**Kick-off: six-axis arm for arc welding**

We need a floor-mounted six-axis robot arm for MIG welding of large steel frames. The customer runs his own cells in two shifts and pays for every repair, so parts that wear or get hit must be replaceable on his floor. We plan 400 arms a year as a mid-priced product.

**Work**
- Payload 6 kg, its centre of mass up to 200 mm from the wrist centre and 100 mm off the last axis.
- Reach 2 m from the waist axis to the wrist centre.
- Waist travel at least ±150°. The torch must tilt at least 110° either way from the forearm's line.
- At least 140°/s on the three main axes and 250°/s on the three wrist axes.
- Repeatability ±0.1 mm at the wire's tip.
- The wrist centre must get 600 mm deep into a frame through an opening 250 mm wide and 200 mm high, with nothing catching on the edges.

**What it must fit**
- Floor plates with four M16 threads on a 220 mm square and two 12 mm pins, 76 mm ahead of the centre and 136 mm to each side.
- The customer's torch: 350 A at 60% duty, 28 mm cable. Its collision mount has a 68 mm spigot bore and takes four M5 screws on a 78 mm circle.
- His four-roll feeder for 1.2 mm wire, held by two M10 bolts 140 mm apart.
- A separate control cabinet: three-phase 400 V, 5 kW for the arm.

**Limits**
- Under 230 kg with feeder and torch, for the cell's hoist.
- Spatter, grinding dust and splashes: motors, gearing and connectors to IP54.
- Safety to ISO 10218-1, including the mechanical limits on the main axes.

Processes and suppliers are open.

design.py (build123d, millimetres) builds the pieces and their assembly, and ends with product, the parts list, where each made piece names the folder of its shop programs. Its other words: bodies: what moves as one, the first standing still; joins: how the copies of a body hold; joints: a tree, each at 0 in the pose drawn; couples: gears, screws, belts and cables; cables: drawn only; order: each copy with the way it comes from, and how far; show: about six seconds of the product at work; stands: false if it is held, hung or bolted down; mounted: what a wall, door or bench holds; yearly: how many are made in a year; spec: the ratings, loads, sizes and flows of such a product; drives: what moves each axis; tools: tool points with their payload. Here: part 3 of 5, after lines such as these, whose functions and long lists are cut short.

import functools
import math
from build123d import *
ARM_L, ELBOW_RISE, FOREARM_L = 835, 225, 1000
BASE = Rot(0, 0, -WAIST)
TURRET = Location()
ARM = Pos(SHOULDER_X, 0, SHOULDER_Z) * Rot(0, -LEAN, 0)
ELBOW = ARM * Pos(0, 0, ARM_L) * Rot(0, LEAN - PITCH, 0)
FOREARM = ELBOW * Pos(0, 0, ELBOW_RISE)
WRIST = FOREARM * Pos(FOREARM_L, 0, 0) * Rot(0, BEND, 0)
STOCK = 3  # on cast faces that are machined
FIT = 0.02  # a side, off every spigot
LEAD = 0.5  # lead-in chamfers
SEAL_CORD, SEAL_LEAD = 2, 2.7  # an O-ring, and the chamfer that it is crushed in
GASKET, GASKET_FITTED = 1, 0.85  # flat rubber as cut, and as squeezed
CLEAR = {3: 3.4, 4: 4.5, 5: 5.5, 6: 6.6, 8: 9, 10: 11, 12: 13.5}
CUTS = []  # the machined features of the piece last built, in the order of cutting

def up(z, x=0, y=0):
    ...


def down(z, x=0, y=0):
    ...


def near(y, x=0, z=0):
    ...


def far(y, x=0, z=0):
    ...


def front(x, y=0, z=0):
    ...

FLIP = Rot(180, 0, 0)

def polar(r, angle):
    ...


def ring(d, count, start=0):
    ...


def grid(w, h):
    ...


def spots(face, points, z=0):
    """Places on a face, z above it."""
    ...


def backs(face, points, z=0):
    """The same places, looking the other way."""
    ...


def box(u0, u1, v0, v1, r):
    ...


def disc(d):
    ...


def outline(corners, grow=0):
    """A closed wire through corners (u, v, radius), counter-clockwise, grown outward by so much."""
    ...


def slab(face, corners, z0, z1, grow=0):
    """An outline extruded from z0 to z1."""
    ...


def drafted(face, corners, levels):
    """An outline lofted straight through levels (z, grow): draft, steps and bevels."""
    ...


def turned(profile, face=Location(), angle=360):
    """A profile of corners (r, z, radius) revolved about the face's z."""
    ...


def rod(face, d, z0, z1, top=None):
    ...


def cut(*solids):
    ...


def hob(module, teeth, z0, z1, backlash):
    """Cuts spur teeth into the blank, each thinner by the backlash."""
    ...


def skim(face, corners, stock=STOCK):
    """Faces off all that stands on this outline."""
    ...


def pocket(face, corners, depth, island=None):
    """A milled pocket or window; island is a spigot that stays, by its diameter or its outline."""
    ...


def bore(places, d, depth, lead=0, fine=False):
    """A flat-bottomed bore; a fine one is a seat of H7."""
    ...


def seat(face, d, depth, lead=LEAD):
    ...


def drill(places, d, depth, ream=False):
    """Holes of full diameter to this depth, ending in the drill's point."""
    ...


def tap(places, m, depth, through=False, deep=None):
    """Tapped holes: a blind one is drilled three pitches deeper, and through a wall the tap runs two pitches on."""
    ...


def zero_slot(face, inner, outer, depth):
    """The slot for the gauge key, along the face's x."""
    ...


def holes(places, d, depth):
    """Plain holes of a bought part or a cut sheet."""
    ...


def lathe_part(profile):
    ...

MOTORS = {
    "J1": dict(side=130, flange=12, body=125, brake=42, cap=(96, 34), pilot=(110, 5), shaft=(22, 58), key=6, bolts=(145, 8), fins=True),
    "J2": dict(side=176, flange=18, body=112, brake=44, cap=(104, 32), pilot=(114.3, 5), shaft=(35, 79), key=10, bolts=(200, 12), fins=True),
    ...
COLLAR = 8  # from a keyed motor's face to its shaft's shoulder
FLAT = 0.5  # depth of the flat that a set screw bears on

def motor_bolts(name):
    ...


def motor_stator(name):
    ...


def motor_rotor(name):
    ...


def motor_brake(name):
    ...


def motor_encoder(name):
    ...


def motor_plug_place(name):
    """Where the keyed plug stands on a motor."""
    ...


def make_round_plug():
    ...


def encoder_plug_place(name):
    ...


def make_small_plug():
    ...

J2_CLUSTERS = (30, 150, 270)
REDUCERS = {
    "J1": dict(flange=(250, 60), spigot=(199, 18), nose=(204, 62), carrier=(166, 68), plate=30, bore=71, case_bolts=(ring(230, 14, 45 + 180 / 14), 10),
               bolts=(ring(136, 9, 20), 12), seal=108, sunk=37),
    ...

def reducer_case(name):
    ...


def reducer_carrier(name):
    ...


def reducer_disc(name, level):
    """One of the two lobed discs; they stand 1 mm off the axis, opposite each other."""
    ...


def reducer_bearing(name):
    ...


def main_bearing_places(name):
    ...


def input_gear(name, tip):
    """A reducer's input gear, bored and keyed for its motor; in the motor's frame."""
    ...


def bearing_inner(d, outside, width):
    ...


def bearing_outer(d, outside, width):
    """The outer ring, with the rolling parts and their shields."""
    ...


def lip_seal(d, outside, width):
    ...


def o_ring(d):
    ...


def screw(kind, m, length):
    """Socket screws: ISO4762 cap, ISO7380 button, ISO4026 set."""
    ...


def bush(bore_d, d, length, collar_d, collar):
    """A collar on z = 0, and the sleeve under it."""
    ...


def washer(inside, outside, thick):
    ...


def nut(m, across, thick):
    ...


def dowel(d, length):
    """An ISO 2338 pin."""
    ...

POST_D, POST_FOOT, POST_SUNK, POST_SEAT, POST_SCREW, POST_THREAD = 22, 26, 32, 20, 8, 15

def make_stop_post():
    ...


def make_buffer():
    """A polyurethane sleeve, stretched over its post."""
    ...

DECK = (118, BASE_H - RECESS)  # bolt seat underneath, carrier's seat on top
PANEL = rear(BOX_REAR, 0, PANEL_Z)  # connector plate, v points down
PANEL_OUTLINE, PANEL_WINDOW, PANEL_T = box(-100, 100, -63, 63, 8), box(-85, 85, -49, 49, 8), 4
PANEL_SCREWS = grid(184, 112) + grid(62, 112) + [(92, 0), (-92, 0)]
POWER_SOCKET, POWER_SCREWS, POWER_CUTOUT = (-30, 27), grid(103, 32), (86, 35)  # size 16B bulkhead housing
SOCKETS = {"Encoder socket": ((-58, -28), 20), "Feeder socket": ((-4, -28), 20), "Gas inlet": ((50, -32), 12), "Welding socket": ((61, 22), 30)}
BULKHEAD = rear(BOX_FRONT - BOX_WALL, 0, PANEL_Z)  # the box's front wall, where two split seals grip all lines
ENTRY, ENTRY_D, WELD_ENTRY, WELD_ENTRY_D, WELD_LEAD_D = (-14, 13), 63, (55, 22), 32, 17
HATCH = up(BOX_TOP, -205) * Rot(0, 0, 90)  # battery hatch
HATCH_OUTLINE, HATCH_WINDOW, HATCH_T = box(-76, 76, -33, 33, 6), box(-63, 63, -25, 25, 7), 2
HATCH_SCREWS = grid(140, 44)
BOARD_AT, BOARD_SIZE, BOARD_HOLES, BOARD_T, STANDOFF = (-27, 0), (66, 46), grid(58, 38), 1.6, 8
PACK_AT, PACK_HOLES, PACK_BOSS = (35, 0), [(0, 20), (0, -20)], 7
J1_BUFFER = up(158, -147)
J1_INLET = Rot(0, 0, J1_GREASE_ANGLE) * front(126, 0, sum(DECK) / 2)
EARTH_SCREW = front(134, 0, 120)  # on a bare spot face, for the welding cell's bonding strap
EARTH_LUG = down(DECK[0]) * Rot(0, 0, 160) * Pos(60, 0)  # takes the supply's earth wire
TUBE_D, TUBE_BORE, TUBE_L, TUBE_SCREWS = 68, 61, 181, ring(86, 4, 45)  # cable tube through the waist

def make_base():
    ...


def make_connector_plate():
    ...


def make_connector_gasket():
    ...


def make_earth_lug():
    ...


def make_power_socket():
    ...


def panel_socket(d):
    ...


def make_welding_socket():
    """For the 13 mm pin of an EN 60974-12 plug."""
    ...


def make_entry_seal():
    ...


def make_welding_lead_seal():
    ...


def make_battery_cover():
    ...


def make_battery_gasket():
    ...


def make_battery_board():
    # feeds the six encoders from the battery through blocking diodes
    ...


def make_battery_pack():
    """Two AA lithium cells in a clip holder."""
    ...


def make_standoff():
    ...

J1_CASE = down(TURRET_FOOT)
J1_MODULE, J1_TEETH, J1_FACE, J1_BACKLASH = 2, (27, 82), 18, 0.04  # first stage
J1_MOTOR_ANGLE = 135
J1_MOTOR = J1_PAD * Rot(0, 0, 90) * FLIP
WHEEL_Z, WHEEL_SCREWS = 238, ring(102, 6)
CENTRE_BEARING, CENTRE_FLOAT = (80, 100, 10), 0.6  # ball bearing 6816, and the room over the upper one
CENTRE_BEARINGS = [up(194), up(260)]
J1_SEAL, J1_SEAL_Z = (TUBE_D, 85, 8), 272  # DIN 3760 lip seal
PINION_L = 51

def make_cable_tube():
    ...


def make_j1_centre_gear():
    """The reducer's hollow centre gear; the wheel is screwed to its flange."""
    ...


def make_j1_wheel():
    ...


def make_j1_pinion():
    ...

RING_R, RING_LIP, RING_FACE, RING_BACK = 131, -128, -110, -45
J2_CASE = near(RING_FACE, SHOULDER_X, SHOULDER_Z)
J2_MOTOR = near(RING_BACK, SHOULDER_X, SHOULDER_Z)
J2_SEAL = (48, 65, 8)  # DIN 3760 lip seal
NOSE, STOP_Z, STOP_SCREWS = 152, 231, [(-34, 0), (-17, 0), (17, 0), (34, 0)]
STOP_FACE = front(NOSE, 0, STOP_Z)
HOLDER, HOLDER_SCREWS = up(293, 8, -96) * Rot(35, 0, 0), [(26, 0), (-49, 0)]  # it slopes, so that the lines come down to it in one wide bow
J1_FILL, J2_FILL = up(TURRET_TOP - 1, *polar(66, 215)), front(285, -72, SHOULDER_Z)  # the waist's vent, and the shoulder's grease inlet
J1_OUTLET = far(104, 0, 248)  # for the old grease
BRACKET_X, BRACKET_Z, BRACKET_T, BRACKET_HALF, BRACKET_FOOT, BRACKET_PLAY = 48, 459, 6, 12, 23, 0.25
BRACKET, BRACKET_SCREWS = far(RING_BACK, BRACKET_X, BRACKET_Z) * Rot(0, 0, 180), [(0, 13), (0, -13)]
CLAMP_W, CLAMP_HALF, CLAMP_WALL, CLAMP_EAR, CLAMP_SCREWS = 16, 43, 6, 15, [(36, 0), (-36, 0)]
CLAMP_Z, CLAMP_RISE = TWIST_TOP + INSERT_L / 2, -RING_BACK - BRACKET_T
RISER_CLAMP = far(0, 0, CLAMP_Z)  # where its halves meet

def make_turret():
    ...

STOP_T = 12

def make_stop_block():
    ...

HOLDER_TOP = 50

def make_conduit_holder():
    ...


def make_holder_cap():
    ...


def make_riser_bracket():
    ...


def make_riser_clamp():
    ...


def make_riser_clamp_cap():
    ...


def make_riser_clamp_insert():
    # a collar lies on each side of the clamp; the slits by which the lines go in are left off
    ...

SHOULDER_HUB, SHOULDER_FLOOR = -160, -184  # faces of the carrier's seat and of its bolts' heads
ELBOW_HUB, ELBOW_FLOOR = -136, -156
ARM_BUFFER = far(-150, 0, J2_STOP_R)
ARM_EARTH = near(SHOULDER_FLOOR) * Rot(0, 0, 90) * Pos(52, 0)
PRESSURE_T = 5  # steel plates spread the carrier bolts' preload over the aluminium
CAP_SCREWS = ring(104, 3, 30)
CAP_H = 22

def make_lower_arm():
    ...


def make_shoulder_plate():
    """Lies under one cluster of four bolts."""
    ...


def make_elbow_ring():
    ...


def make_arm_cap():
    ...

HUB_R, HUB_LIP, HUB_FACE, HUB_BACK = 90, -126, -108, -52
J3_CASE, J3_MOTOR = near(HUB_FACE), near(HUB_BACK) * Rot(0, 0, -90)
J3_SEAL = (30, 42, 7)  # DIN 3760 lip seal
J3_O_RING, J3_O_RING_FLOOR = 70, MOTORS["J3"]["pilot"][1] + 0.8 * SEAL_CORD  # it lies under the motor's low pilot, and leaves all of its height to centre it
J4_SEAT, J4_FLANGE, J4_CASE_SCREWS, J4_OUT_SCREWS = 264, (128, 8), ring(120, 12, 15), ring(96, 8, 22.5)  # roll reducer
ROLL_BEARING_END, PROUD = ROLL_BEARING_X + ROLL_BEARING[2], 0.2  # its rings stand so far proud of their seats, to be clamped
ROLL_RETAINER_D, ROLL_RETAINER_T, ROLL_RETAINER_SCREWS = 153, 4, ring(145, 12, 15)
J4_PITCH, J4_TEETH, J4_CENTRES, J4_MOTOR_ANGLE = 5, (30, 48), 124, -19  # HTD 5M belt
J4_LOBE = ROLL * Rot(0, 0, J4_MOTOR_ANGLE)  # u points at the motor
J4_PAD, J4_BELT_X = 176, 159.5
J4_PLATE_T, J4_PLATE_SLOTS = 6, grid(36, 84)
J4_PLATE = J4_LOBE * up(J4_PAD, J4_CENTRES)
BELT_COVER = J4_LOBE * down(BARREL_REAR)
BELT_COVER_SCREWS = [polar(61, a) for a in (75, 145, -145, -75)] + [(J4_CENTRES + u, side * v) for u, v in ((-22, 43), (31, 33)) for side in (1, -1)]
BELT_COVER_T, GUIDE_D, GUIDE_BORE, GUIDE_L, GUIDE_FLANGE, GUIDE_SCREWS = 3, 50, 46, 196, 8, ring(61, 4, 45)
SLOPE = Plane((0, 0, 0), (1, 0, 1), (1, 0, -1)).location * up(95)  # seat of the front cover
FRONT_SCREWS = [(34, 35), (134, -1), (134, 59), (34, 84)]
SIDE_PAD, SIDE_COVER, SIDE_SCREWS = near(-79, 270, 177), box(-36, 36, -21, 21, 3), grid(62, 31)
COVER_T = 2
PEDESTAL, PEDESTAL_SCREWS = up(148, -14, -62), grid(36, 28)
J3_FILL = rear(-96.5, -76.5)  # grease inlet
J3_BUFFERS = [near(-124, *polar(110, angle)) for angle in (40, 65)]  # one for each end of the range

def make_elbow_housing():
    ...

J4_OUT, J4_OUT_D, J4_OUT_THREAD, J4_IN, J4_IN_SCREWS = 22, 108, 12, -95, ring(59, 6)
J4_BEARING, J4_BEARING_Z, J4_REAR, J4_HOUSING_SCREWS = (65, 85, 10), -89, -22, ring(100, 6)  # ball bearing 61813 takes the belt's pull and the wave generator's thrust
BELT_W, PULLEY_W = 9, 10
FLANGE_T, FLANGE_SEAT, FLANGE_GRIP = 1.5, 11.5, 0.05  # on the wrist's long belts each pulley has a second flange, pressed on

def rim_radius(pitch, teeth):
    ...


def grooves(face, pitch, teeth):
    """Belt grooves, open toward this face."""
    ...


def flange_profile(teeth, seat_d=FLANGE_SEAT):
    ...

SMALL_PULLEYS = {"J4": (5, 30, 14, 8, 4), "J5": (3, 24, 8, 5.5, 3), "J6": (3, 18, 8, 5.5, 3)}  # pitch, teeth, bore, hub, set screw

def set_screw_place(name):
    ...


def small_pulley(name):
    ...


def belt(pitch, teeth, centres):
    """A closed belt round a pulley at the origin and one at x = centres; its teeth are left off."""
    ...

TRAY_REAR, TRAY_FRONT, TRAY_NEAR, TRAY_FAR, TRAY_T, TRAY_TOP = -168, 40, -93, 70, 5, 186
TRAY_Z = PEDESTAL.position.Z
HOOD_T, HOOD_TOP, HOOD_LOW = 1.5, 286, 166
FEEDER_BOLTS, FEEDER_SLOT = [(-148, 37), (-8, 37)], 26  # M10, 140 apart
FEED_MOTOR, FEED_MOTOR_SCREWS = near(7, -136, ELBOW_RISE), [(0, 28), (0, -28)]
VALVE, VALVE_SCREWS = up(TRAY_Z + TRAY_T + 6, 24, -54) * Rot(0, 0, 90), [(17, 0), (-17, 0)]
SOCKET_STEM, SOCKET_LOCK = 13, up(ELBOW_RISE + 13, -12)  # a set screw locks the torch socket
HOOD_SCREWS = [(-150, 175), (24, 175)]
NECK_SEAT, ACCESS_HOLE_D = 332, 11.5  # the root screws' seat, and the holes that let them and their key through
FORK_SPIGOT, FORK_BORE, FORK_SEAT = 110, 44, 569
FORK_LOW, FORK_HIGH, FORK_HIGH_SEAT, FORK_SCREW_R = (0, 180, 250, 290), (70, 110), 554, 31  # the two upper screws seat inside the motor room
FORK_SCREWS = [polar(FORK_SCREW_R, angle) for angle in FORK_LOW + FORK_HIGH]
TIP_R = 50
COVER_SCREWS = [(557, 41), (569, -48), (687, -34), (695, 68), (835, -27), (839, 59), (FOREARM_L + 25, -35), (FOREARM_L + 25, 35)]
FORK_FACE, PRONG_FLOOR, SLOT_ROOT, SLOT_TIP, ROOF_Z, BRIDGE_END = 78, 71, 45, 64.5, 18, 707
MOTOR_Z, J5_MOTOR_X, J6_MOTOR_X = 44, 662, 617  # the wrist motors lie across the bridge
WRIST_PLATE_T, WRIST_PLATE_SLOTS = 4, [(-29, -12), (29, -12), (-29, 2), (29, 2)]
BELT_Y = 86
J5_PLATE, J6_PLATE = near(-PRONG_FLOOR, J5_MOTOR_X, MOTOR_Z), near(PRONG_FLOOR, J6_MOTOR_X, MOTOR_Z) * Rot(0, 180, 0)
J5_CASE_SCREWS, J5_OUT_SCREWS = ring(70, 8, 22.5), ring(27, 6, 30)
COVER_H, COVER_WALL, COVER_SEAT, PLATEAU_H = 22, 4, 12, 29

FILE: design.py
def blanking_cap(d, z0, z1):
    return lathe_part([(0, z0), (d / 2 - 0.5, z0), (d / 2 + 0.2, z0 + 1), (d / 2 + 0.2, z1), (0, z1)])


def make_j6_motor_pulley():
    return small_pulley("J6")


# The bend axis's strain wave reducer, size 17: seat on z = 0, output up
J5_OUT, J5_IN = 26, -25


def make_j5_reducer_case():
    with BuildPart() as part:
        add(turned([(4.05, -8), (28, -8), (28, -6), (39, -6), (39, 0), (31 - FIT, 0), (31 - FIT, 20.5), (30.5, 21), (25, 21), (25, 20), (28, 20), (28, 12), (22.6, 12), (22.6, -5), (4.05, -5)]))
        holes(spots(Location(), J5_CASE_SCREWS), CLEAR[3], 6)
    return part.part


def make_j5_flexspline():
    with BuildPart() as part:
        add(turned([(21.6, -4), (22.2, -4), (22.2, 11.5), (20.97, 11.5), (20.97, 21.5), (24 - FIT, 21.5), (24 - FIT, J5_OUT - 0.5), (23.5, J5_OUT), (0, J5_OUT), (0, 10), (21.6, 10)]))
        holes(spots(up(J5_OUT), J5_OUT_SCREWS), 5, 10)
    return part.part


def make_j5_wave_generator():
    with BuildPart() as part:
        add(turned([(0, J5_IN), (3.99, J5_IN), (3.99, -4), (21.3, -4), (21.3, 2), (4, 2), (4, 8), (0, 8)]))
        cut(slab(Location(), box(4 - FLAT, 5, -4, 4, 0), J5_IN, -11))
    return part.part


# ================================================================ wrist (origin at the wrist centre, x toward the torch)
EAR_R, EAR_IN, EAR_OUT, WRIST_TOP, WRIST_FACE = 44, 35, 63, 40, 66
J5_FACE = PRONG_FLOOR - J5_OUT
J6_MODULE, J6_TEETH, J6_FACE, J6_BACKLASH = 0.8, (18, 107), 9, 0.02  # last stage of the flange's drive
COUNTER_Y = J6_MODULE * sum(J6_TEETH) / 2
BEVEL_MODULE, BEVEL_TEETH, BEVEL_FACE, BEVEL_BORE, BEVEL_BACKLASH = 0.8, (20, 30), 4.5, 6, 0.01
BEVEL_SHIM = 0.3  # behind the pinion, picked from 0.1 to 0.5 to set the bevels' backlash
J6_PULLEY_TEETH = 72  # HTD 3M
SMALL_BEARING = (8, 16, 5)  # ball bearing 688
SMALL_SEAT = SMALL_BEARING[1] / 2 - 0.003  # radius of its K7 seat
COUNTER_BEARINGS, SLEEVE_L = (26, 42), 11
# The countershaft's bush has a notched nose in the bevel chamber: with the spur gears in mesh it is turned through the ear's opening to set their backlash.
# Its lip takes the bevel wheel's thrust; the set screw bears on its groove's flank, which locks it and drives it onto its shoulder
ECCENTRIC, ECCENTRIC_D, NOSE_D, NOSE_X, NOTCHES = 0.15, 20, 18.8, 17, 6
ECCENTRIC_R = (ECCENTRIC_D - FIT) / 2
LIP_X, LIP_T, LIP_D = COUNTER_BEARINGS[1] + SMALL_BEARING[2], 2, 13.8
ECCENTRIC_BUSH = [(LIP_D / 2, NOSE_X), (NOSE_D / 2 - 0.2, NOSE_X), (NOSE_D / 2, NOSE_X + 0.2), (NOSE_D / 2, COUNTER_BEARINGS[0]), (ECCENTRIC_R - 0.1, COUNTER_BEARINGS[0]),
                  (ECCENTRIC_R, COUNTER_BEARINGS[0] + 0.4), (ECCENTRIC_R, LIP_X + LIP_T), (LIP_D / 2, LIP_X + LIP_T)]
LOCK_X, LOCK_GROOVE, LOCK_SUNK = COUNTER_BEARINGS[0] + SMALL_BEARING[2] + SLEEVE_L / 2, (3.2, 0.8), 0.65  # the screw's axis, the groove's floor and depth, and how far the tip enters
COUNTER_MOUTH = ECCENTRIC_D + 0.6
BEVEL_BEARING = (8, 22, 7)  # ball bearing 608
BEVEL_SEAT = BEVEL_BEARING[1] / 2 - 0.003
TRUNNION_BORE, TRUNNION_SCREWS, TRUNNION_BEARINGS = 47, ring(53, 6, 30), (67, 76)
HOUSING_OUTLINE = [(EAR_OUT, -24, 4), (EAR_OUT, 24, 4), (26, 57, 4), (-26, 57, 4), (-EAR_OUT, 24, 4), (-EAR_OUT, -24, 4), (-26, -57, 4), (26, -57, 4)]
HOUSING_SCREWS, RETAINER_SCREWS, HOUSING_T = ring(108, 8, 22.5), ring(85, 8), 8.8  # the bearing stands 0.2 proud, for its retainer to clamp
GEAR_CASE_CORD, GEAR_CASE_GROOVE, GEAR_CASE_RADII = 1.5, (2, 1.15), (48.3, 11.2, 6)  # its O-ring runs round the spigot, round the countershaft's bore, and between the two
J6_BEARING, J6_BEARING_X = (60, 76, 8), 67  # crossed roller bearing RA6008
J6_SEAL = (48, 56, 4)
RING_GEAR_X, RING_GEAR_END, FLANGE_FACE, HOLLOW = 51, 77.7, 88, 40
FLANGE_SCREWS = [polar(25, a) for a in (30, 150, 210, 270, 330)]
TOOL_SCREWS, TOOL_PIN = ring(53, 6), polar(26.5, 90)  # hollow-wrist tool face: six M4 and an ISO 2338 pin
MOUNT_SCREWS, MOUNT_X = ring(78, 4, 45), 98
MOUNT_SPIGOT, MOUNT_PIN, MOUNT_PIN_AT = (68, 2.5), (5, 12), (39, 0)  # centre and clock the torch
SLEEVE_SCREW = down(ECCENTRIC - ECCENTRIC_R + LOCK_SUNK - 10, LOCK_X, COUNTER_Y)
WRIST_GREASE = [front(55) * Rot(0, 0, angle) * front(59) for angle in (133, 313)]  # inlet and outlet of the spur gears' chamber
BEVEL_GREASE = [far(COUNTER_Y) * Rot(0, 0, angle) * front(EAR_R - 0.5) for angle in (105, 255)]  # and of the bevels'


@functools.cache
def wrist_casting():
    ear = [(-EAR_R, -EAR_R, EAR_R), (14, -EAR_R, 40), (WRIST_FACE - 6, -30, 0), (WRIST_FACE - 6, 30, 0), (14, EAR_R, 40), (-EAR_R, EAR_R, EAR_R)]
    wide, low = EAR_OUT + STOCK, WRIST_FACE + STOCK
    plan = [(-60, -wide), (low, -wide), (low, wide), (-60, wide), (-60, EAR_IN - 1), (WRIST_TOP - 1, EAR_IN - 1, 8), (WRIST_TOP - 1, 1 - EAR_IN, 8), (-60, 1 - EAR_IN)]
    with BuildPart() as part:
        add(slab(near(0), ear, -70, 70))
        add(Solid.make_loft([outline([(math.copysign(min(abs(u) * k, 70), u), v * j, 14) for u, v, _ in HOUSING_OUTLINE]).moved(front(x)) for x, k, j in ((24, 1.05, 0.8), (42, 1.08, 1), (low + 2, 1.08, 1))], ruled=True))
        add(drafted(Location(), plan, [(-60, -1.6), (0, 0), (60, -1.6)]), mode=Mode.INTERSECT)
    return part.part


def make_wrist_body():
    casting, bottom, counter = wrist_casting(), front(WRIST_FACE), front(WRIST_FACE - 19, COUNTER_Y, ECCENTRIC)
    with BuildPart() as part:
        add(casting)
        skim(bottom, box(-68, 68, -60, 60, 0))
        seat(bottom, 92, 19)
        bore([counter * up(19)], COUNTER_MOUTH, 19)
        seat(front(WRIST_FACE - 19), J6_SEAL[1], J6_SEAL[2] + 0.5)
        bore([front(WRIST_FACE - 23.5)], 50, 5)
        seat(counter, ECCENTRIC_D, WRIST_FACE - 19 - COUNTER_BEARINGS[0], 0)
        bore([front(COUNTER_BEARINGS[0], COUNTER_Y, ECCENTRIC)], NOSE_D + 0.2, 5.5)
        tap(spots(bottom, HOUSING_SCREWS), 4, 9)
        skim(near(-EAR_OUT), box(-46, 68, -46, 46, 0))
        zero_slot(near(-EAR_OUT), TIP_R - 2, WRIST_FACE - 4, 2)
        bore([near(-EAR_OUT)], 65, EAR_OUT - J5_FACE - 4)
        seat(near(-J5_FACE - 4), 48, 4)
        drill(spots(near(-J5_FACE), J5_OUT_SCREWS), CLEAR[5], 12)
        skim(far(EAR_OUT), box(-46, 68, -46, 46, 0))
        seat(far(EAR_OUT), TRUNNION_BORE, EAR_OUT - EAR_IN + 2)
        bore(backs(near(-EAR_IN + 2), J5_OUT_SCREWS), 9.5, 6)
        tap(spots(far(EAR_OUT), TRUNNION_SCREWS), 3, 10, deep=29)
        drill([SLEEVE_SCREW * up(21 + LOCK_SUNK)], CLEAR[5], 20 + LOCK_SUNK)
        tap([SLEEVE_SCREW * up(1)], 4, 11, through=True)
        tap([at * up(4) for at in WRIST_GREASE], 6, 12, deep=18)
        tap([at * up(1) for at in BEVEL_GREASE], 6, 9, deep=22)
    return part.part


TRUNNION = [(20, 60), (23, 60), (23.5 - FIT, 60.5), (23.5 - FIT, EAR_OUT), (29.5, EAR_OUT), (30, EAR_OUT + 0.5), (30, 77), (32, 77), (32, 79), (15, 79), (15, 83), (11.3, 83), (BEVEL_SEAT, 82.7), (BEVEL_SEAT, 76), (9.5, 76),
            (9.5, 74), (BEVEL_SEAT, 74), (BEVEL_SEAT, 66.3), (11.3, 66), (20, 66)]
BEVEL_TIP = 58.5
BEVEL_SHAFT = [(0, BEVEL_TIP), (2.7, BEVEL_TIP), ((BEVEL_BORE - FIT) / 2, 59), ((BEVEL_BORE - FIT) / 2, 65.5), (6, 65.5), (6, 67), (4, 67), (4, 91), (3.5, 91.5), (0, 91.5)]
SQUARE, SQUARE_PLAY, SQUARE_Y = 5.5, 0.06, 86
J6_RIM = rim_radius(3, J6_PULLEY_TEETH)
J6_FLANGE_SEAT, J6_FLANGE_Y = 63.2, 81 - FLANGE_T
J6_PULLEY = [(SQUARE / 2, J6_FLANGE_Y), (J6_FLANGE_SEAT / 2 - 0.2, J6_FLANGE_Y), (J6_FLANGE_SEAT / 2, J6_FLANGE_Y + 0.2), (J6_FLANGE_SEAT / 2, 81), (J6_RIM, 81), (J6_RIM, 91), (J6_RIM + 2, 91), (J6_RIM + 2, 92), (SQUARE / 2, 92)]
COUNTERSHAFT = [(0, 6), (2.6, 6), (2.99, 6.4), (2.99, 15.2), (3.7, 15.2), (4, 15.5), (4, 47), (5, 47), (5, RING_GEAR_X - 1), (8, RING_GEAR_X - 1), (8, RING_GEAR_X + J6_FACE + 1), (0, RING_GEAR_X + J6_FACE + 1)]
INNER_SLEEVE, OUTER_SLEEVE = box(4.05, 5.2, 0, SLEEVE_L, 0), box(6.8, 7.97, 0, SLEEVE_L, 0)
RING_TIP = J6_MODULE * (J6_TEETH[1] / 2 + 1)
RING_GEAR = [(HOLLOW / 2 + 2, 40), (23.3, 40), (24, 41.5), (24, RING_GEAR_X), (RING_TIP, RING_GEAR_X), (RING_TIP, RING_GEAR_X + J6_FACE), (32.3, RING_GEAR_X + J6_FACE), (32.3, J6_BEARING_X), (30, J6_BEARING_X),
             (30, RING_GEAR_END - LEAD), (30 - LEAD, RING_GEAR_END), (HOLLOW / 2, RING_GEAR_END), (HOLLOW / 2, 42)]
BEARING_HOUSING = [(35.6, 62), (45.5, 62), (46 - FIT, 62.5), (46 - FIT, WRIST_FACE), (67, WRIST_FACE), (67, WRIST_FACE + HOUSING_T), (38.5, WRIST_FACE + HOUSING_T), (38, WRIST_FACE + HOUSING_T - 0.5), (38, J6_BEARING_X), (35.6, J6_BEARING_X)]
RETAINER = [(35.6, 75), (47, 75), (47, 79.5), (46.5, 80), (33.5, 80), (33.5, 76), (35.6, 76)]
TOOL_FLANGE = [(30.5, 75), (32.4, 75), (32.4, 75.6), (33 - FIT, 76.2), (33 - FIT, FLANGE_FACE - 0.5), (32.5, FLANGE_FACE), (HOLLOW / 2 + 0.5, FLANGE_FACE), (HOLLOW / 2, FLANGE_FACE - 0.5), (HOLLOW / 2, 78), (30 + FIT, 78), (30 + FIT, 75.5)]
INSULATOR = [(33.5, 84), (44, 84), (45, 85), (45, MOUNT_X), (MOUNT_SPIGOT[0] / 2 - FIT, MOUNT_X), (MOUNT_SPIGOT[0] / 2 - FIT, MOUNT_X + MOUNT_SPIGOT[1] - LEAD),
             (MOUNT_SPIGOT[0] / 2 - LEAD, MOUNT_X + MOUNT_SPIGOT[1]), (HOLLOW / 2 - 1, MOUNT_X + MOUNT_SPIGOT[1]), (HOLLOW / 2 - 1, FLANGE_FACE + 2.2), (HOLLOW / 2 + 1.7, FLANGE_FACE + 2.2),
             (HOLLOW / 2 + 1.7, FLANGE_FACE), (33, FLANGE_FACE), (33, 84.5)]


def make_trunnion():
    with BuildPart() as part:
        add(turned(TRUNNION))
        drill(spots(up(79), TRUNNION_SCREWS), CLEAR[3], 16)
    return part.part


def make_bevel_shaft():
    with BuildPart() as part:
        add(turned(BEVEL_SHAFT))
        half = (SQUARE - SQUARE_PLAY) / 2
        for turn in range(0, 360, 90):
            pocket(up(91.5) * Rot(0, 0, turn), box(half, half + 7, -8, 8, 3), 91.5 - SQUARE_Y)
        tap([up(91.5)], 3, 6.5)
        pocket(down(BEVEL_TIP), box(BEVEL_BORE / 2 - FLAT - FIT, 10, -8, 8, 3), 5.5)
    return part.part


def make_j6_pulley():
    with BuildPart() as part:
        add(turned(J6_PULLEY))
        bore([down(J6_FLANGE_Y)], 60, 83.1 - J6_FLANGE_Y)
        pocket(down(83.1), disc(60), 3.9, island=10.4)
        seat(down(83.1), 8.04, SQUARE_Y - 83.1, 0)
        grooves(down(81), 3, J6_PULLEY_TEETH)
        drill(spots(up(92), ring(38, 4, 45)), 14, 5)
        CUTS.append(dict(kind="broach", section=dict(type="rect", w=SQUARE, h=SQUARE), z0=SQUARE_Y, z1=92))
        cut(slab(Location(), grid(SQUARE, SQUARE), SQUARE_Y, 92))
    return part.part


def make_j6_pulley_flange():
    return lathe_part(flange_profile(J6_PULLEY_TEETH, J6_FLANGE_SEAT))


def bevel_gear(teeth, mate, hub_d, hub_end, d):
    """A straight bevel gear with its cone's apex at the origin; its bore has a flat."""
    m, cone = BEVEL_MODULE, math.atan2(teeth, mate)
    length, s, c = m * math.hypot(teeth, mate) / 2, math.sin(cone), math.cos(cone)
    small = 1 - BEVEL_FACE / length
    on_cone = lambda high, k=1: (k * (length * s + high * c), k * (length * c - high * s))
    pitch = m * teeth / (2 * c)  # of the spur gear that has the same flanks
    involute = lambda r: math.tan(a := math.acos(min(pitch * math.cos(math.radians(20)) / r, 1))) - a

    def flank_point(high, side):
        turn = ((math.pi * m / 2 - BEVEL_BACKLASH) / (2 * pitch) + involute(pitch) - involute(pitch + high)) / c
        point = Vector(*polar(on_cone(high)[0], side * math.degrees(turn)), on_cone(high)[1])
        return point * (length / point.dot(Vector(s, 0, c)))

    def section(k):
        left, right = ([flank_point(high * m, side) * k for high in (-1.4, -0.7, 0, 0.9)] for side in (1, -1))
        return Wire([Edge.make_three_point_arc(*left[1:]), Edge.make_three_point_arc(*right[1:]), *(Edge.make_line(*ends) for ends in (left[:2], right[:2], (left[0], right[0]), (left[3], right[3])))])

    tooth = Solid.make_loft([section(1), section(small)], ruled=True)
    toe, heel = on_cone(-1.25 * m, small - 0.01), on_cone(-1.25 * m, 1.01)
    with BuildPart() as part:
        add(turned([(d / 2, toe[1]), toe, heel, (heel[0], heel[1] + 1), (hub_d / 2, heel[1] + 1), (hub_d / 2, hub_end), (d / 2, hub_end)]))
        add([tooth.rotate(Axis.Z, 360 * k / teeth) for k in range(teeth)])
        add(slab(Location(), box(d / 2 - FLAT, d, -d, d, 0), toe[1], hub_end - 1.5) & rod(Location(), d + 0.2, toe[1], hub_end))
    return part.part


BEVEL_SET_SCREW = Rot(0, 0, 180) * front(7, 0, 12.4)  # opposite the flat, so that it presses flat on flat


def make_bevel_pinion():
    return bevel_gear(*BEVEL_TEETH, 12, 15.5 - BEVEL_SHIM, BEVEL_BORE)


def make_bevel_wheel():
    gear = bevel_gear(*BEVEL_TEETH[::-1], 14, 15, BEVEL_BORE)
    with BuildPart() as part:
        add(gear)
        holes([BEVEL_SET_SCREW], 3, 4.5)
    return part.part


def make_countershaft():
    with BuildPart() as part:
        add(turned(COUNTERSHAFT))
        pocket(down(6), box(3 - FLAT - FIT, 10, -8, 8, 3), 9.2)
        hob(J6_MODULE, J6_TEETH[0], RING_GEAR_X - 1, RING_GEAR_X + J6_FACE + 1, J6_BACKLASH)
    return part.part


def make_eccentric_bush():
    (width, depth), nose = LOCK_GROOVE, down(NOSE_X)
    low, floor = LOCK_X - 1.41, ECCENTRIC_R - depth  # the screw's chamfer lies on the flank at low
    with BuildPart() as part:
        add(turned(ECCENTRIC_BUSH))
        CUTS.append(dict(kind="groove", r=ECCENTRIC_R, z0=low, z1=low + width, depth=depth))
        cut(turned([(floor, low), (ECCENTRIC_R + 1, low - depth - 1), (ECCENTRIC_R + 1, low + width + depth + 1), (floor, low + width)]))
        seat(down(NOSE_X, 0, -ECCENTRIC), 2 * SMALL_SEAT, LIP_X - NOSE_X, 0.3)
        for k in range(NOTCHES // 2):
            pocket(nose * Rot(0, 0, 360 * k / NOTCHES), box(-14, 14, -1.75, 1.75, 1.6), 3)
    return part.part


def make_inner_sleeve():
    return lathe_part(INNER_SLEEVE)


def make_outer_sleeve():
    return lathe_part(OUTER_SLEEVE)


def make_ear_cap():
    r = TRUNNION_BORE / 2 + 0.25
    return lathe_part([(0, 0), (r, 0), (r, 4), (r - 1.3, 4), (r - 1.3, 1.2), (0, 1.2)])


def make_ring_gear():
    with BuildPart() as part:
        add(turned(RING_GEAR))
        tap(spots(up(RING_GEAR_END), FLANGE_SCREWS), 4, 8.5)
        hob(J6_MODULE, J6_TEETH[1], RING_GEAR_X, RING_GEAR_X + J6_FACE, J6_BACKLASH)
    return part.part


def gear_case_line(grow=0):
    """The middle of the gear case's O-ring, as four arcs; grown outward by so much."""
    large, small, blend = GEAR_CASE_RADII
    u = ((large + blend) ** 2 - (small + blend) ** 2 + COUNTER_Y ** 2) / (2 * COUNTER_Y)
    shaft, sides = Vector(COUNTER_Y, 0), []
    for side in (1, -1):
        centre = Vector(u, side * math.sqrt((large + blend) ** 2 - u ** 2))
        a, b = -centre.normalized(), (shaft - centre).normalized()
        sides.append([centre + toward * (blend - grow) for toward in (a, (a + b).normalized(), b)])
    upper, lower = sides
    arcs = [(upper[0], (-large - grow, 0), lower[0]), lower, (lower[2], (COUNTER_Y + small + grow, 0), upper[2]), upper[::-1]]
    return Wire([Edge.make_three_point_arc(*points) for points in arcs])


def make_gear_case_o_ring():
    line = gear_case_line()
    with BuildPart() as part:
        with BuildSketch(Plane(line @ 0, z_dir=line % 0)):
            Circle(GEAR_CASE_CORD / 2)
        sweep(path=line)
    return part.part


def make_bearing_housing():
    top, (width, depth) = up(WRIST_FACE + HOUSING_T), GEAR_CASE_GROOVE
    with BuildPart() as part:
        add(turned(BEARING_HOUSING))
        CUTS.append(dict(kind="contour", at=[top], corners=HOUSING_OUTLINE, depth=HOUSING_T))
        add(slab(Location(), HOUSING_OUTLINE, 60, 80), mode=Mode.INTERSECT)
        zero_slot(top * Rot(0, 0, 270), 50, 61, 2)
        drill(spots(top, HOUSING_SCREWS), CLEAR[4], HOUSING_T)
        tap(spots(top, RETAINER_SCREWS), 3, 6)
        CUTS.append(dict(kind="track", at=[down(WRIST_FACE)], line=gear_case_line(), width=width, depth=depth))
        extrude(Face(gear_case_line(width / 2), [gear_case_line(-width / 2)]).moved(up(WRIST_FACE)), amount=depth, dir=(0, 0, 1), mode=Mode.SUBTRACT)
    return part.part


def make_retainer():
    with BuildPart() as part:
        add(turned(RETAINER))
        drill(spots(up(80), RETAINER_SCREWS), CLEAR[3], 5)
    return part.part


def make_tool_flange():
    top = up(FLANGE_FACE)
    with BuildPart() as part:
        add(turned(TOOL_FLANGE))
        drill(spots(top, FLANGE_SCREWS), CLEAR[4], 10)
        bore(spots(top, FLANGE_SCREWS), 7.5, 5)
        tap(spots(top, TOOL_SCREWS), 4, 6.5, deep=8)
        drill(spots(top, [TOOL_PIN]), 6, 7, ream=True)
    return part.part


def make_insulator():
    top = up(MOUNT_X)
    with BuildPart() as part:
        add(turned(INSULATOR))
        high = MOUNT_SPIGOT[1]
        drill(spots(top, TOOL_SCREWS, high), CLEAR[4], 10 + high)
        bore(spots(top, TOOL_SCREWS, high), 8, 5 + high)
        drill(spots(top, [TOOL_PIN], high), 6 + FIT, 11 + high, ream=True)
        drill(spots(top, [MOUNT_PIN_AT]), MOUNT_PIN[0], 8, ream=True)
        zero_slot(top * Rot(0, 0, 270), 42, 49, 4)
        tap(spots(top, MOUNT_SCREWS), 5, 14, through=True)
    return part.part


def make_cable_bush():
    # keeps the torch cable off the steel of the hollow flange, and is caught under the insulator by its collar
    return bush(HOLLOW - 4, HOLLOW - 0.2, 45, HOLLOW + 3, 2)


def make_tool_pin():
    return dowel(6, 12)


# ================================================================ torch, along z from the wrist centre
NECK_START, NECK_BEND_Z, NECK_BEND_R, NECK_ANGLE, TORCH_NECK_D = 262, 426, 50, 31, 17
NOZZLE = Pos(0, -NECK_BEND_R, NECK_BEND_Z) * Rot(NECK_ANGLE, 0, 0) * Pos(0, NECK_BEND_R, 0)
NOZZLE_END = 104
MOUNT_STUDS = [Rot(0, 0, 22.5 + 45 * k) * front(43, 0, 109) for k in range(8)]


def make_collision_mount():
    with BuildPart() as part:
        add(turned([(16, MOUNT_X), (45, MOUNT_X), (45, 104), (43, 104), (42, 132), (33, 132), (33, 190), (16, 190)]))
        cut(*(rod(Pos(*p), 13, 104, 133) for p in ring(82, 8, 0)))
        holes(spots(up(104), MOUNT_SCREWS), CLEAR[5], 6)
        holes([down(MOUNT_X)], MOUNT_SPIGOT[0], MOUNT_SPIGOT[1] + 0.5)
        holes([down(MOUNT_X, *MOUNT_PIN_AT)], MOUNT_PIN[0] + FIT, 6)
        holes(MOUNT_STUDS, 4, 5)
    return part.part


def make_mount_stud():
    return lathe_part([(0, -5), (2, -5), (2, 0.4, 0.6), (0, 0.4)])


def make_torch_swivel():
    """The rotary coupling for current, gas and wire: the torch turns on its cable."""
    return lathe_part([(9.05, 196), (16, 196), (16, 225), (3, 225), (3, 220), (9.05, 220)])


def make_swivel_spindle():
    return lathe_part([(3, 170), (15, 170), (15, 195.9), (9, 195.9), (9, 220), (3, 220)])


def make_mount_boot():
    return lathe_part([(33, 132), (44, 132), (45.5, 140, 3), (45.5, 158, 3), (43, 161, 1), (44.5, 165, 2), (41, 170, 1), (42, 174, 2), (37.5, 180, 1), (38, 184, 2), (35, 190), (33, 190)])


def make_torch_holder():
    with BuildPart() as part:
        add(turned([(16, 190), (34, 190), (34, 198, 2), (30, 200), (25.5, 238, 2), (21, 242), (21, 247), (19.5, 248), (18, NECK_START, 4), (TORCH_NECK_D / 2, NECK_START), (TORCH_NECK_D / 2, 225), (16, 225)]))
        cut(*(rod(Pos(*p), 5, 204, 240) for p in ring(60, 6, 15)))
    return part.part


def make_torch_neck():
    with BuildPart() as part:
        with BuildLine(Plane.YZ) as path:
            Line((0, 225), (0, NECK_BEND_Z))
            bend = JernArc((0, NECK_BEND_Z), (0, 1), NECK_BEND_R, NECK_ANGLE)
            Line(bend @ 1, bend @ 1 + (bend % 1) * 14)
        with BuildSketch(Plane.XY.offset(225)):
            Circle(TORCH_NECK_D / 2)
            Circle(3, mode=Mode.SUBTRACT)
        sweep(path=path.line)
        add(turned([(7, 0), (9, 0), (13, 5, 2), (13, 14), (7, 14)], NOZZLE))
    return part.part


def make_nozzle_seat():
    return lathe_part([(3, 14), (12, 14), (12, 30), (10, 30), (10, 44), (6, 44), (6, 66), (3, 66)])


def make_contact_tip():
    return lathe_part([(0.7, 58), (3, 58), (3, 66), (4, 66), (4, 92), (2, NOZZLE_END - 2), (0.7, NOZZLE_END - 2)])


def make_gas_nozzle():
    return lathe_part([(10, 30), (12, 30), (12, 72, 30), (9, NOZZLE_END), (7.5, NOZZLE_END), (10, 72)])


# ================================================================ where everything stands
J1_CARRIER = BASE * J1_CASE
J1_GEAR = Rot(0, 0, J1_MOTOR_ANGLE)
J1_ROTOR = J1_MOTOR * Rot(0, 0, -90 / J1_TEETH[0])
J2_CARRIER, J2_GEAR_TIP = ARM * near(RING_FACE), 100
J3_RING, J3_CARRIER, J3_DRIVE, J3_GEAR_TIP = ELBOW * J3_CASE, ARM * near(HUB_FACE, 0, ARM_L), ELBOW * J3_MOTOR, 75
J4_UNIT = FOREARM * front(J4_SEAT)
J4_DRIVE = ELBOW * J4_PLATE * up(J4_PLATE_T) * Rot(0, 0, 180) * FLIP
J4_SMALL = ELBOW * J4_LOBE * up(J4_BELT_X - PULLEY_W / 2, J4_CENTRES) * Rot(0, 0, 180)
J4_LARGE = FOREARM * front(J4_BELT_X - PULLEY_W / 2)
J5_DRIVE, J6_DRIVE = FOREARM * J5_PLATE, FOREARM * J6_PLATE
WRIST_PULLEY = down(BELT_Y + PULLEY_W / 2 - PRONG_FLOOR)
J5_UNIT, J5_LARGE = FOREARM * far(-PRONG_FLOOR, FOREARM_L), FOREARM * near(PULLEY_W / 2 - BELT_Y, FOREARM_L)
EAR = WRIST * far(0)
BEVEL = EAR * Rot(0, 0, 12)
COUNTER = WRIST * front(0, COUNTER_Y) * Rot(0, 0, 180 + 180 / J6_TEETH[0])
TOOL = WRIST * front(0)
DOOR, LID = BASE * PANEL * up(GASKET_FITTED), BASE * HATCH * up(GASKET_FITTED)
BOARD = LID * down(HATCH_T - STANDOFF, *BOARD_AT)

NEAR_COVER, FAR_COVER = FOREARM * near(-FORK_FACE - GASKET_FITTED), FOREARM * far(FORK_FACE + GASKET_FITTED)
CAP = ARM * near(ELBOW_FLOOR, 0, ARM_L)
BUFFERS = [BASE * J1_BUFFER, ARM * ARM_BUFFER, *(ELBOW * at for at in J3_BUFFERS)]
SHOULDER_SEAT = ARM * near(SHOULDER_FLOOR)


def carrier_dowel(frame, name):
    at, d, length = REDUCERS[name]["dowel"]
    return frame * up(REDUCERS[name]["carrier"][1] - length / 2, *at) * dowel(d, length)


def wrist_belt(motor_x, teeth):
    return belt(3, teeth, math.hypot(FOREARM_L - motor_x, MOTOR_Z))


def wrist_belt_place(motor_x, y):
    return FOREARM * near(y, FOREARM_L) * Rot(0, 0, math.degrees(math.atan2(MOTOR_Z, motor_x - FOREARM_L)))


def motor_screws(face, name):
    return backs(face, motor_bolts(name), -MOTORS[name]["flange"])


def case_screws(face, name):
    r = REDUCERS[name]
    return spots(face, r["case_bolts"][0], r["flange"][1] - r["sunk"])


def set_screw(face, name, length):
    """A set screw with its tip on the shaft's flat."""
    return [face * front(SMALL_PULLEYS[name][2] / 2 - FLAT + length, 0, set_screw_place(name).position.Z)]


CAP_HEAD, BUTTON, GRUB = "ISO4762", "ISO7380", "ISO4026"
# name: kind, size, length, body, places
SCREWS = {
    "Panel screw": (BUTTON, 5, 12, "base", spots(DOOR, PANEL_SCREWS, PANEL_T)),
    "Socket screw": (CAP_HEAD, 4, 8, "base", spots(DOOR * up(PANEL_T, *POWER_SOCKET), POWER_SCREWS, 4)),
    "Battery cover screw": (BUTTON, 4, 10, "base", spots(LID, HATCH_SCREWS, HATCH_T)),
    "Board screw": (BUTTON, 3, 6, "base", spots(BOARD, BOARD_HOLES, BOARD_T)),
    "Battery screw": (BUTTON, 3, 8, "base", spots(LID * up(HATCH_T, *PACK_AT), PACK_HOLES)),
    "Earth screw": (BUTTON, 8, 10, "base", [BASE * EARTH_SCREW * up(1.6)]),
    "Earth lug screw": (CAP_HEAD, 5, 10, "base", [BASE * EARTH_LUG * up(1)]),
    "J1 carrier bolt": (CAP_HEAD, 12, 35, "base", spots(BASE * down(DECK[0]), REDUCERS["J1"]["bolts"][0])),
    "Cable tube screw": (CAP_HEAD, 5, 14, "base", spots(BASE * down(DECK[0]), TUBE_SCREWS, 6)),
    "J1 buffer screw": (CAP_HEAD, POST_SCREW, 65, "base", [BUFFERS[0] * up(POST_SEAT)]),
    "Base grease plug, thread seal": (GRUB, 10, 8, "base", [BASE * J1_INLET]),
    "J1 case bolt": (CAP_HEAD, 10, 40, "turret", case_screws(J1_CASE, "J1")),
    "J1 wheel screw, thread lock": (CAP_HEAD, 6, 20, "J1 centre gear", spots(J1_GEAR * up(WHEEL_Z), WHEEL_SCREWS, J1_FACE - 7)),
    "J1 pinion screw, thread lock": (CAP_HEAD, 6, 20, "J1 rotor", [J1_ROTOR * up(COLLAR + PINION_L + 3)]),
    "J1 motor bolt": (CAP_HEAD, 8, 25, "turret", motor_screws(J1_MOTOR, "J1")),
    "Stop block screw": (CAP_HEAD, 8, 30, "turret", spots(STOP_FACE, STOP_SCREWS, STOP_T)),
    "Holder screw": (CAP_HEAD, 6, 60, "turret", spots(HOLDER, HOLDER_SCREWS, HOLDER_TOP)),
    "Riser bracket screw, thread lock": (CAP_HEAD, 6, 16, "turret", spots(BRACKET, BRACKET_SCREWS, BRACKET_T)),
    "Riser clamp screw, thread lock": (CAP_HEAD, 6, 60, "turret", spots(RISER_CLAMP, CLAMP_SCREWS, CLAMP_EAR)),
    "Turret grease plug, thread seal": (GRUB, 10, 8, "turret", [J1_FILL, J1_OUTLET, J2_FILL]),
    "J2 case bolt": (CAP_HEAD, 10, 30, "turret", case_screws(J2_CASE, "J2")),
    "J2 gear screw, thread lock": (CAP_HEAD, 8, 35, "J2 rotor", [J2_MOTOR * up(J2_GEAR_TIP)]),
    "J2 motor bolt": (CAP_HEAD, 12, 35, "turret", motor_screws(J2_MOTOR, "J2")),
    "J2 carrier bolt": (CAP_HEAD, 10, 40, "lower arm", spots(SHOULDER_SEAT, REDUCERS["J2"]["bolts"][0], PRESSURE_T)),
    "J2 buffer screw": (CAP_HEAD, POST_SCREW, 65, "lower arm", [BUFFERS[1] * up(POST_SEAT)]),
    "Arm earth screw": (CAP_HEAD, 5, 10, "lower arm", [ARM * ARM_EARTH * up(1)]),
    "Arm grease plug, thread seal": (GRUB, 10, 10, "lower arm", [ARM * near(SHOULDER_FLOOR), CAP]),
    "J3 carrier bolt": (CAP_HEAD, 8, 35, "lower arm", spots(CAP, REDUCERS["J3"]["bolts"][0], PRESSURE_T)),
    "Arm cap screw": (CAP_HEAD, 4, 25, "lower arm", spots(CAP, CAP_SCREWS, CAP_H - 5)),
    "J3 case bolt": (CAP_HEAD, 6, 25, "elbow", case_screws(J3_RING, "J3")),
    "J3 gear screw, thread lock": (CAP_HEAD, 6, 35, "J3 rotor", [J3_DRIVE * up(J3_GEAR_TIP)]),
    "J3 motor bolt": (CAP_HEAD, 8, 20, "elbow", motor_screws(J3_DRIVE, "J3")),
    "J3 buffer screw": (CAP_HEAD, POST_SCREW, 65, "elbow", [at * up(POST_SEAT) for at in BUFFERS[2:]]),
    "Elbow grease plug, thread seal": (GRUB, 10, 8, "elbow", [ELBOW * J3_FILL]),
    "J4 case screw": (CAP_HEAD, 4, 16, "elbow", spots(J4_UNIT, J4_CASE_SCREWS, J4_FLANGE[1])),
    "Roll retainer screw, thread lock": (CAP_HEAD, 4, 12, "elbow", spots(FOREARM * front(ROLL_BEARING_END), ROLL_RETAINER_SCREWS, ROLL_RETAINER_T)),
    "J4 housing screw, thread lock": (CAP_HEAD, 4, 12, "elbow", backs(J4_UNIT, J4_HOUSING_SCREWS, J4_REAR - 6)),
    "J4 pulley screw, thread lock": (CAP_HEAD, 3, 25, "J4 input", backs(J4_LARGE, J4_IN_SCREWS, -2)),
    "J4 motor screw, thread lock": (CAP_HEAD, 5, 12, "elbow", motor_screws(J4_DRIVE, "J4")),
    "J4 plate screw, thread lock": (CAP_HEAD, 5, 14, "elbow", spots(ELBOW * J4_PLATE, J4_PLATE_SLOTS, J4_PLATE_T)),
    "J4 set screw, thread lock": (GRUB, 4, 16, "J4 rotor", set_screw(J4_SMALL, "J4", 16)),
    "Belt cover screw": (BUTTON, 4, 10, "elbow", spots(ELBOW * BELT_COVER, BELT_COVER_SCREWS, BELT_COVER_T)),
    "Guide tube screw": (BUTTON, 4, 10, "elbow", spots(ELBOW * BELT_COVER, GUIDE_SCREWS, BELT_COVER_T)),
    "Front cover screw": (BUTTON, 4, 8, "elbow", spots(ELBOW * SLOPE, FRONT_SCREWS, COVER_T)),
    "Side cover screw": (BUTTON, 4, 8, "elbow", spots(ELBOW * SIDE_PAD, SIDE_SCREWS, COVER_T)),
    "Tray screw, thread lock": (CAP_HEAD, 6, 16, "elbow", spots(ELBOW * PEDESTAL, PEDESTAL_SCREWS, TRAY_T)),
    "Feeder bolt, thread lock": (CAP_HEAD, 10, 25, "elbow", spots(ELBOW * up(TRAY_Z + TRAY_T + 6), FEEDER_BOLTS)),
    "Feed motor screw": (CAP_HEAD, 5, 25, "elbow", backs(ELBOW * FEED_MOTOR, FEED_MOTOR_SCREWS, -15)),
    "Socket set screw": (GRUB, 5, 8, "elbow", [ELBOW * SOCKET_LOCK * up(1)]),
    "Valve screw, thread lock": (CAP_HEAD, 4, 8, "elbow", spots(ELBOW * VALVE, VALVE_SCREWS, 3)),
    "Hood screw, thread lock": (BUTTON, 4, 6, "elbow", spots(ELBOW * near(TRAY_NEAR - HOOD_T), HOOD_SCREWS) + backs(ELBOW * near(TRAY_FAR + HOOD_T), HOOD_SCREWS)),
    "Neck screw": (CAP_HEAD, 6, 55, "forearm", spots(FOREARM * front(NECK_SEAT), J4_OUT_SCREWS)),
    "Fork screw": (CAP_HEAD, 6, 50, "forearm", spots(FOREARM * front(FORK_SEAT), FORK_SCREWS[:4])),
    "Upper fork screw": (CAP_HEAD, 6, 35, "forearm", spots(FOREARM * front(FORK_HIGH_SEAT), FORK_SCREWS[4:])),
    "J5 motor screw, thread lock": (CAP_HEAD, 4, 10, "forearm", motor_screws(J5_DRIVE, "Wrist")),
    "J6 motor screw, thread lock": (CAP_HEAD, 4, 10, "forearm", motor_screws(J6_DRIVE, "Wrist")),
    "J5 plate screw, thread lock": (CAP_HEAD, 4, 10, "forearm", spots(J5_DRIVE, WRIST_PLATE_SLOTS, WRIST_PLATE_T)),
    "J6 plate screw, thread lock": (CAP_HEAD, 4, 10, "forearm", spots(J6_DRIVE, WRIST_PLATE_SLOTS, WRIST_PLATE_T)),
    "J5 motor set screw, thread lock": (GRUB, 3, 8, "J5 rotor", set_screw(J5_DRIVE * WRIST_PULLEY, "J5", 8)),
    "J5 input set screw, thread lock": (GRUB, 3, 8, "J5 input", set_screw(J5_LARGE, "J5", 8)),
    "J6 motor set screw, thread lock": (GRUB, 3, 6, "J6 rotor", set_screw(J6_DRIVE * WRIST_PULLEY, "J6", 6)),
    "J5 case screw": (CAP_HEAD, 3, 12, "forearm", backs(J5_UNIT, J5_CASE_SCREWS, -6)),
    "Near cover screw": (CAP_HEAD, 4, 20, "forearm", spots(NEAR_COVER, COVER_SCREWS, COVER_SEAT)),
    "Far cover screw": (CAP_HEAD, 4, 20, "forearm", spots(FAR_COVER, [(x, -z) for x, z in COVER_SCREWS], COVER_SEAT)),
    "J5 output screw, thread lock": (CAP_HEAD, 5, 14, "wrist", spots(EAR * up(6 - J5_FACE), J5_OUT_SCREWS)),
    "Trunnion screw, thread lock": (CAP_HEAD, 3, 25, "wrist", spots(EAR * up(79), TRUNNION_SCREWS)),
    "Sleeve set screw, thread lock": (GRUB, 4, 10, "wrist", [WRIST * SLEEVE_SCREW]),
    "Wrist grease plug, thread seal": (GRUB, 6, 6, "wrist", [WRIST * at for at in WRIST_GREASE + BEVEL_GREASE]),
    "J6 pulley screw, thread lock": (BUTTON, 3, 6, "J6 bevel shaft", [BEVEL * up(92.8)]),
    "Bevel set screw, thread lock": (GRUB, 3, 4, "J6 countershaft", [COUNTER * BEVEL_SET_SCREW * up(-FIT / 2)]),
    "Housing screw": (CAP_HEAD, 4, 16, "wrist", spots(TOOL * up(WRIST_FACE + HOUSING_T), HOUSING_SCREWS)),
    "Retainer screw, thread lock": (CAP_HEAD, 3, 10, "wrist", spots(TOOL * up(80), RETAINER_SCREWS)),
    "Flange screw, thread lock": (CAP_HEAD, 4, 12, "flange", spots(TOOL * up(FLANGE_FACE - 5), FLANGE_SCREWS)),
    "Tool screw, thread lock": (BUTTON, 4, 10, "flange", spots(TOOL * up(MOUNT_X - 5), TOOL_SCREWS)),
    "Mount screw": (CAP_HEAD, 5, 16, "flange", spots(TOOL * up(MOUNT_X + 6), MOUNT_SCREWS)),
}


@functools.cache
def stock_screw(kind, size, length):
    return screw(kind, size, length)


def screws(name):
    kind, size, length, _, places = SCREWS[name]
    return [at * stock_screw(kind, size, length) for at in places]


def placed(piece, places):
    return [at * piece for at in places]


if __name__ == "__main__":
    assembly = Compound(children=[
        BASE * make_base(),  # Base-1
        BASE * PANEL * make_connector_gasket(),  # Connector gasket-1
        DOOR * make_connector_plate(),  # Connector plate-1
        DOOR * up(PANEL_T, *POWER_SOCKET) * make_power_socket(),  # Power socket-1
        DOOR * up(PANEL_T, *SOCKETS["Encoder socket"][0]) * panel_socket(20),  # Encoder socket-1
        DOOR * up(PANEL_T, *SOCKETS["Welding socket"][0]) * make_welding_socket(),  # Welding socket-1
        DOOR * up(PANEL_T, *SOCKETS["Feeder socket"][0]) * panel_socket(20),  # Feeder socket-1
        DOOR * up(PANEL_T, *SOCKETS["Gas inlet"][0]) * panel_socket(12),  # Gas inlet-1
        *placed(nut(20, 24, 4), backs(DOOR, [at for at, d in SOCKETS.values() if d == 20])),  # Large lock nut
        *placed(nut(12, 15, 4), backs(DOOR, [at for at, d in SOCKETS.values() if d == 12])),  # Small lock nut
        DOOR * down(0, *SOCKETS["Welding socket"][0]) * nut(30, 36, 5),  # Welding socket nut-1
        BASE * BULKHEAD * Pos(*ENTRY) * make_entry_seal(),  # Entry seal-1
        BASE * BULKHEAD * Pos(*WELD_ENTRY) * make_welding_lead_seal(),  # Welding lead seal-1
        *placed(make_earth_lug(), [BASE * EARTH_LUG, ARM * ARM_EARTH]),  # Earth lug
        BASE * EARTH_SCREW * washer(8.4, 16, 1.6),  # Earth washer-1
        BASE * HATCH * make_battery_gasket(),  # Battery gasket-1
        LID * make_battery_cover(),  # Battery cover-1
        *placed(make_standoff(), backs(LID * up(HATCH_T, *BOARD_AT), BOARD_HOLES)),  # Standoff
        BOARD * make_battery_board(),  # Battery board-1
        LID * down(0, *PACK_AT) * make_battery_pack(),  # Battery pack-1
        BASE * up(DECK[0]) * make_cable_tube(),  # Cable tube-1
        BASE * up(DECK[0] + 0.8) * o_ring(TUBE_D),  # Tube O-ring-1
        BASE * up(DECK[0] + TUBE_L) * bush(TUBE_BORE - 3, TUBE_BORE + 0.4, 12, TUBE_D, 3),  # Tube bush-1
        *placed(make_stop_post(), BUFFERS),  # Stop post
        *placed(make_buffer(), BUFFERS),  # Buffer
        J1_CASE * reducer_case("J1"),  # J1 reducer case-1
        J1_CARRIER * reducer_carrier("J1"),  # J1 reducer carrier-1
        J1_CARRIER * reducer_disc("J1", 0),  # J1 rear disc-1
        J1_CARRIER * reducer_disc("J1", 1),  # J1 front disc-1
        *placed(reducer_bearing("J1"), [J1_CASE * at for at in main_bearing_places("J1")]),  # J1 main bearing
        J1_CASE * up(-0.8) * o_ring(REDUCERS["J1"]["spigot"][0]),  # J1 case O-ring-1
        J1_CARRIER * up(REDUCERS["J1"]["carrier"][1] - 0.8) * o_ring(REDUCERS["J1"]["seal"]),  # J1 carrier O-ring-1
        J1_MOTOR * up(0.8) * o_ring(MOTORS["J1"]["pilot"][0]),  # J1 motor O-ring-1
        J1_GEAR * make_j1_centre_gear(),  # J1 centre gear-1
        *placed(bearing_inner(*CENTRE_BEARING), CENTRE_BEARINGS),  # Centre gear bearing inner ring
        *placed(bearing_outer(*CENTRE_BEARING), CENTRE_BEARINGS),  # Centre gear bearing outer ring
        J1_GEAR * up(WHEEL_Z) * make_j1_wheel(),  # J1 wheel-1
        TURRET * make_turret(),  # Turret-1
        up(J1_SEAL_Z + J1_SEAL[2] + 1) * FLIP * lip_seal(*J1_SEAL),  # J1 lip seal-1
        J1_MOTOR * motor_stator("J1"),  # J1 motor stator-1
        J1_ROTOR * motor_rotor("J1"),  # J1 motor rotor-1
        J1_MOTOR * motor_brake("J1"),  # J1 motor brake-1
        J1_MOTOR * motor_encoder("J1"),  # J1 motor encoder-1
        J1_MOTOR * motor_plug_place("J1") * make_round_plug(),  # J1 motor plug-1
        J1_MOTOR * encoder_plug_place("J1") * make_small_plug(),  # J1 encoder plug-1
        J1_ROTOR * up(COLLAR) * make_j1_pinion(),  # J1 pinion-1
        J1_ROTOR * up(COLLAR + PINION_L) * washer(6.4, 28, 3),  # Pinion washer-1
        STOP_FACE * make_stop_block(),  # Stop block-1
        HOLDER * make_conduit_holder(),  # Conduit holder-1
        HOLDER * make_holder_cap(),  # Conduit holder cap-1
        BRACKET * make_riser_bracket(),  # Riser bracket-1
        RISER_CLAMP * make_riser_clamp(),  # Riser clamp-1
        RISER_CLAMP * make_riser_clamp_cap(),  # Riser clamp cap-1
        up(CLAMP_Z) * make_riser_clamp_insert(),  # Riser clamp insert-1
        J2_CASE * reducer_case("J2"),  # J2 reducer case-1
        J2_CARRIER * reducer_carrier("J2"),  # J2 reducer carrier-1
        J2_CARRIER * reducer_disc("J2", 0),  # J2 rear disc-1
        J2_CARRIER * reducer_disc("J2", 1),  # J2 front disc-1
        *placed(reducer_bearing("J2"), [J2_CASE * at for at in main_bearing_places("J2")]),  # J2 main bearing
        J2_CASE * up(-0.8) * o_ring(REDUCERS["J2"]["spigot"][0]),  # J2 case O-ring-1
        J2_CARRIER * up(REDUCERS["J2"]["carrier"][1] - 0.8) * o_ring(REDUCERS["J2"]["seal"]),  # J2 carrier O-ring-1
        J2_MOTOR * up(0.8) * o_ring(MOTORS["J2"]["pilot"][0]),  # J2 motor O-ring-1
        J2_MOTOR * up(9) * lip_seal(*J2_SEAL),  # J2 lip seal-1
        J2_MOTOR * motor_stator("J2"),  # J2 motor stator-1
        J2_MOTOR * motor_rotor("J2"),  # J2 motor rotor-1
        J2_MOTOR * motor_brake("J2"),  # J2 motor brake-1
        J2_MOTOR * motor_encoder("J2"),  # J2 motor encoder-1
        J2_MOTOR * motor_plug_place("J2") * make_round_plug(),  # J2 motor plug-1
        J2_MOTOR * encoder_plug_place("J2") * make_small_plug(),  # J2 encoder plug-1
        J2_MOTOR * input_gear("J2", J2_GEAR_TIP),  # J2 input gear-1
        ARM * make_lower_arm(),  # Lower arm-1
        carrier_dowel(J2_CARRIER, "J2"),  # Shoulder dowel-1
        carrier_dowel(J3_CARRIER, "J3"),  # Elbow dowel-1
        *placed(make_shoulder_plate(), [SHOULDER_SEAT * Rot(0, 0, turn) for turn in J2_CLUSTERS]),  # Shoulder pressure plate
        CAP * make_elbow_ring(),  # Elbow pressure ring-1
        CAP * make_arm_cap(),  # Arm cap-1
        J3_RING * reducer_case("J3"),  # J3 reducer case-1
        J3_CARRIER * reducer_carrier("J3"),  # J3 reducer carrier-1
        J3_CARRIER * reducer_disc("J3", 0),  # J3 rear disc-1
        J3_CARRIER * reducer_disc("J3", 1),  # J3 front disc-1
        *placed(reducer_bearing("J3"), [J3_RING * at for at in main_bearing_places("J3")]),  # J3 main bearing
        J3_RING * up(-0.8) * o_ring(REDUCERS["J3"]["spigot"][0]),  # J3 case O-ring-1
        J3_CARRIER * up(REDUCERS["J3"]["carrier"][1] - 0.8) * o_ring(REDUCERS["J3"]["seal"]),  # J3 carrier O-ring-1
        J3_DRIVE * up(J3_O_RING_FLOOR - 0.4 * SEAL_CORD) * o_ring(J3_O_RING),  # J3 motor O-ring-1
        ELBOW * make_elbow_housing(),  # Elbow housing-1
        J3_DRIVE * up(9) * lip_seal(*J3_SEAL),  # J3 lip seal-1
        J3_DRIVE * motor_stator("J3"),  # J3 motor stator-1
        J3_DRIVE * motor_rotor("J3"),  # J3 motor rotor-1
        J3_DRIVE * motor_brake("J3"),  # J3 motor brake-1
        J3_DRIVE * motor_encoder("J3"),  # J3 motor encoder-1
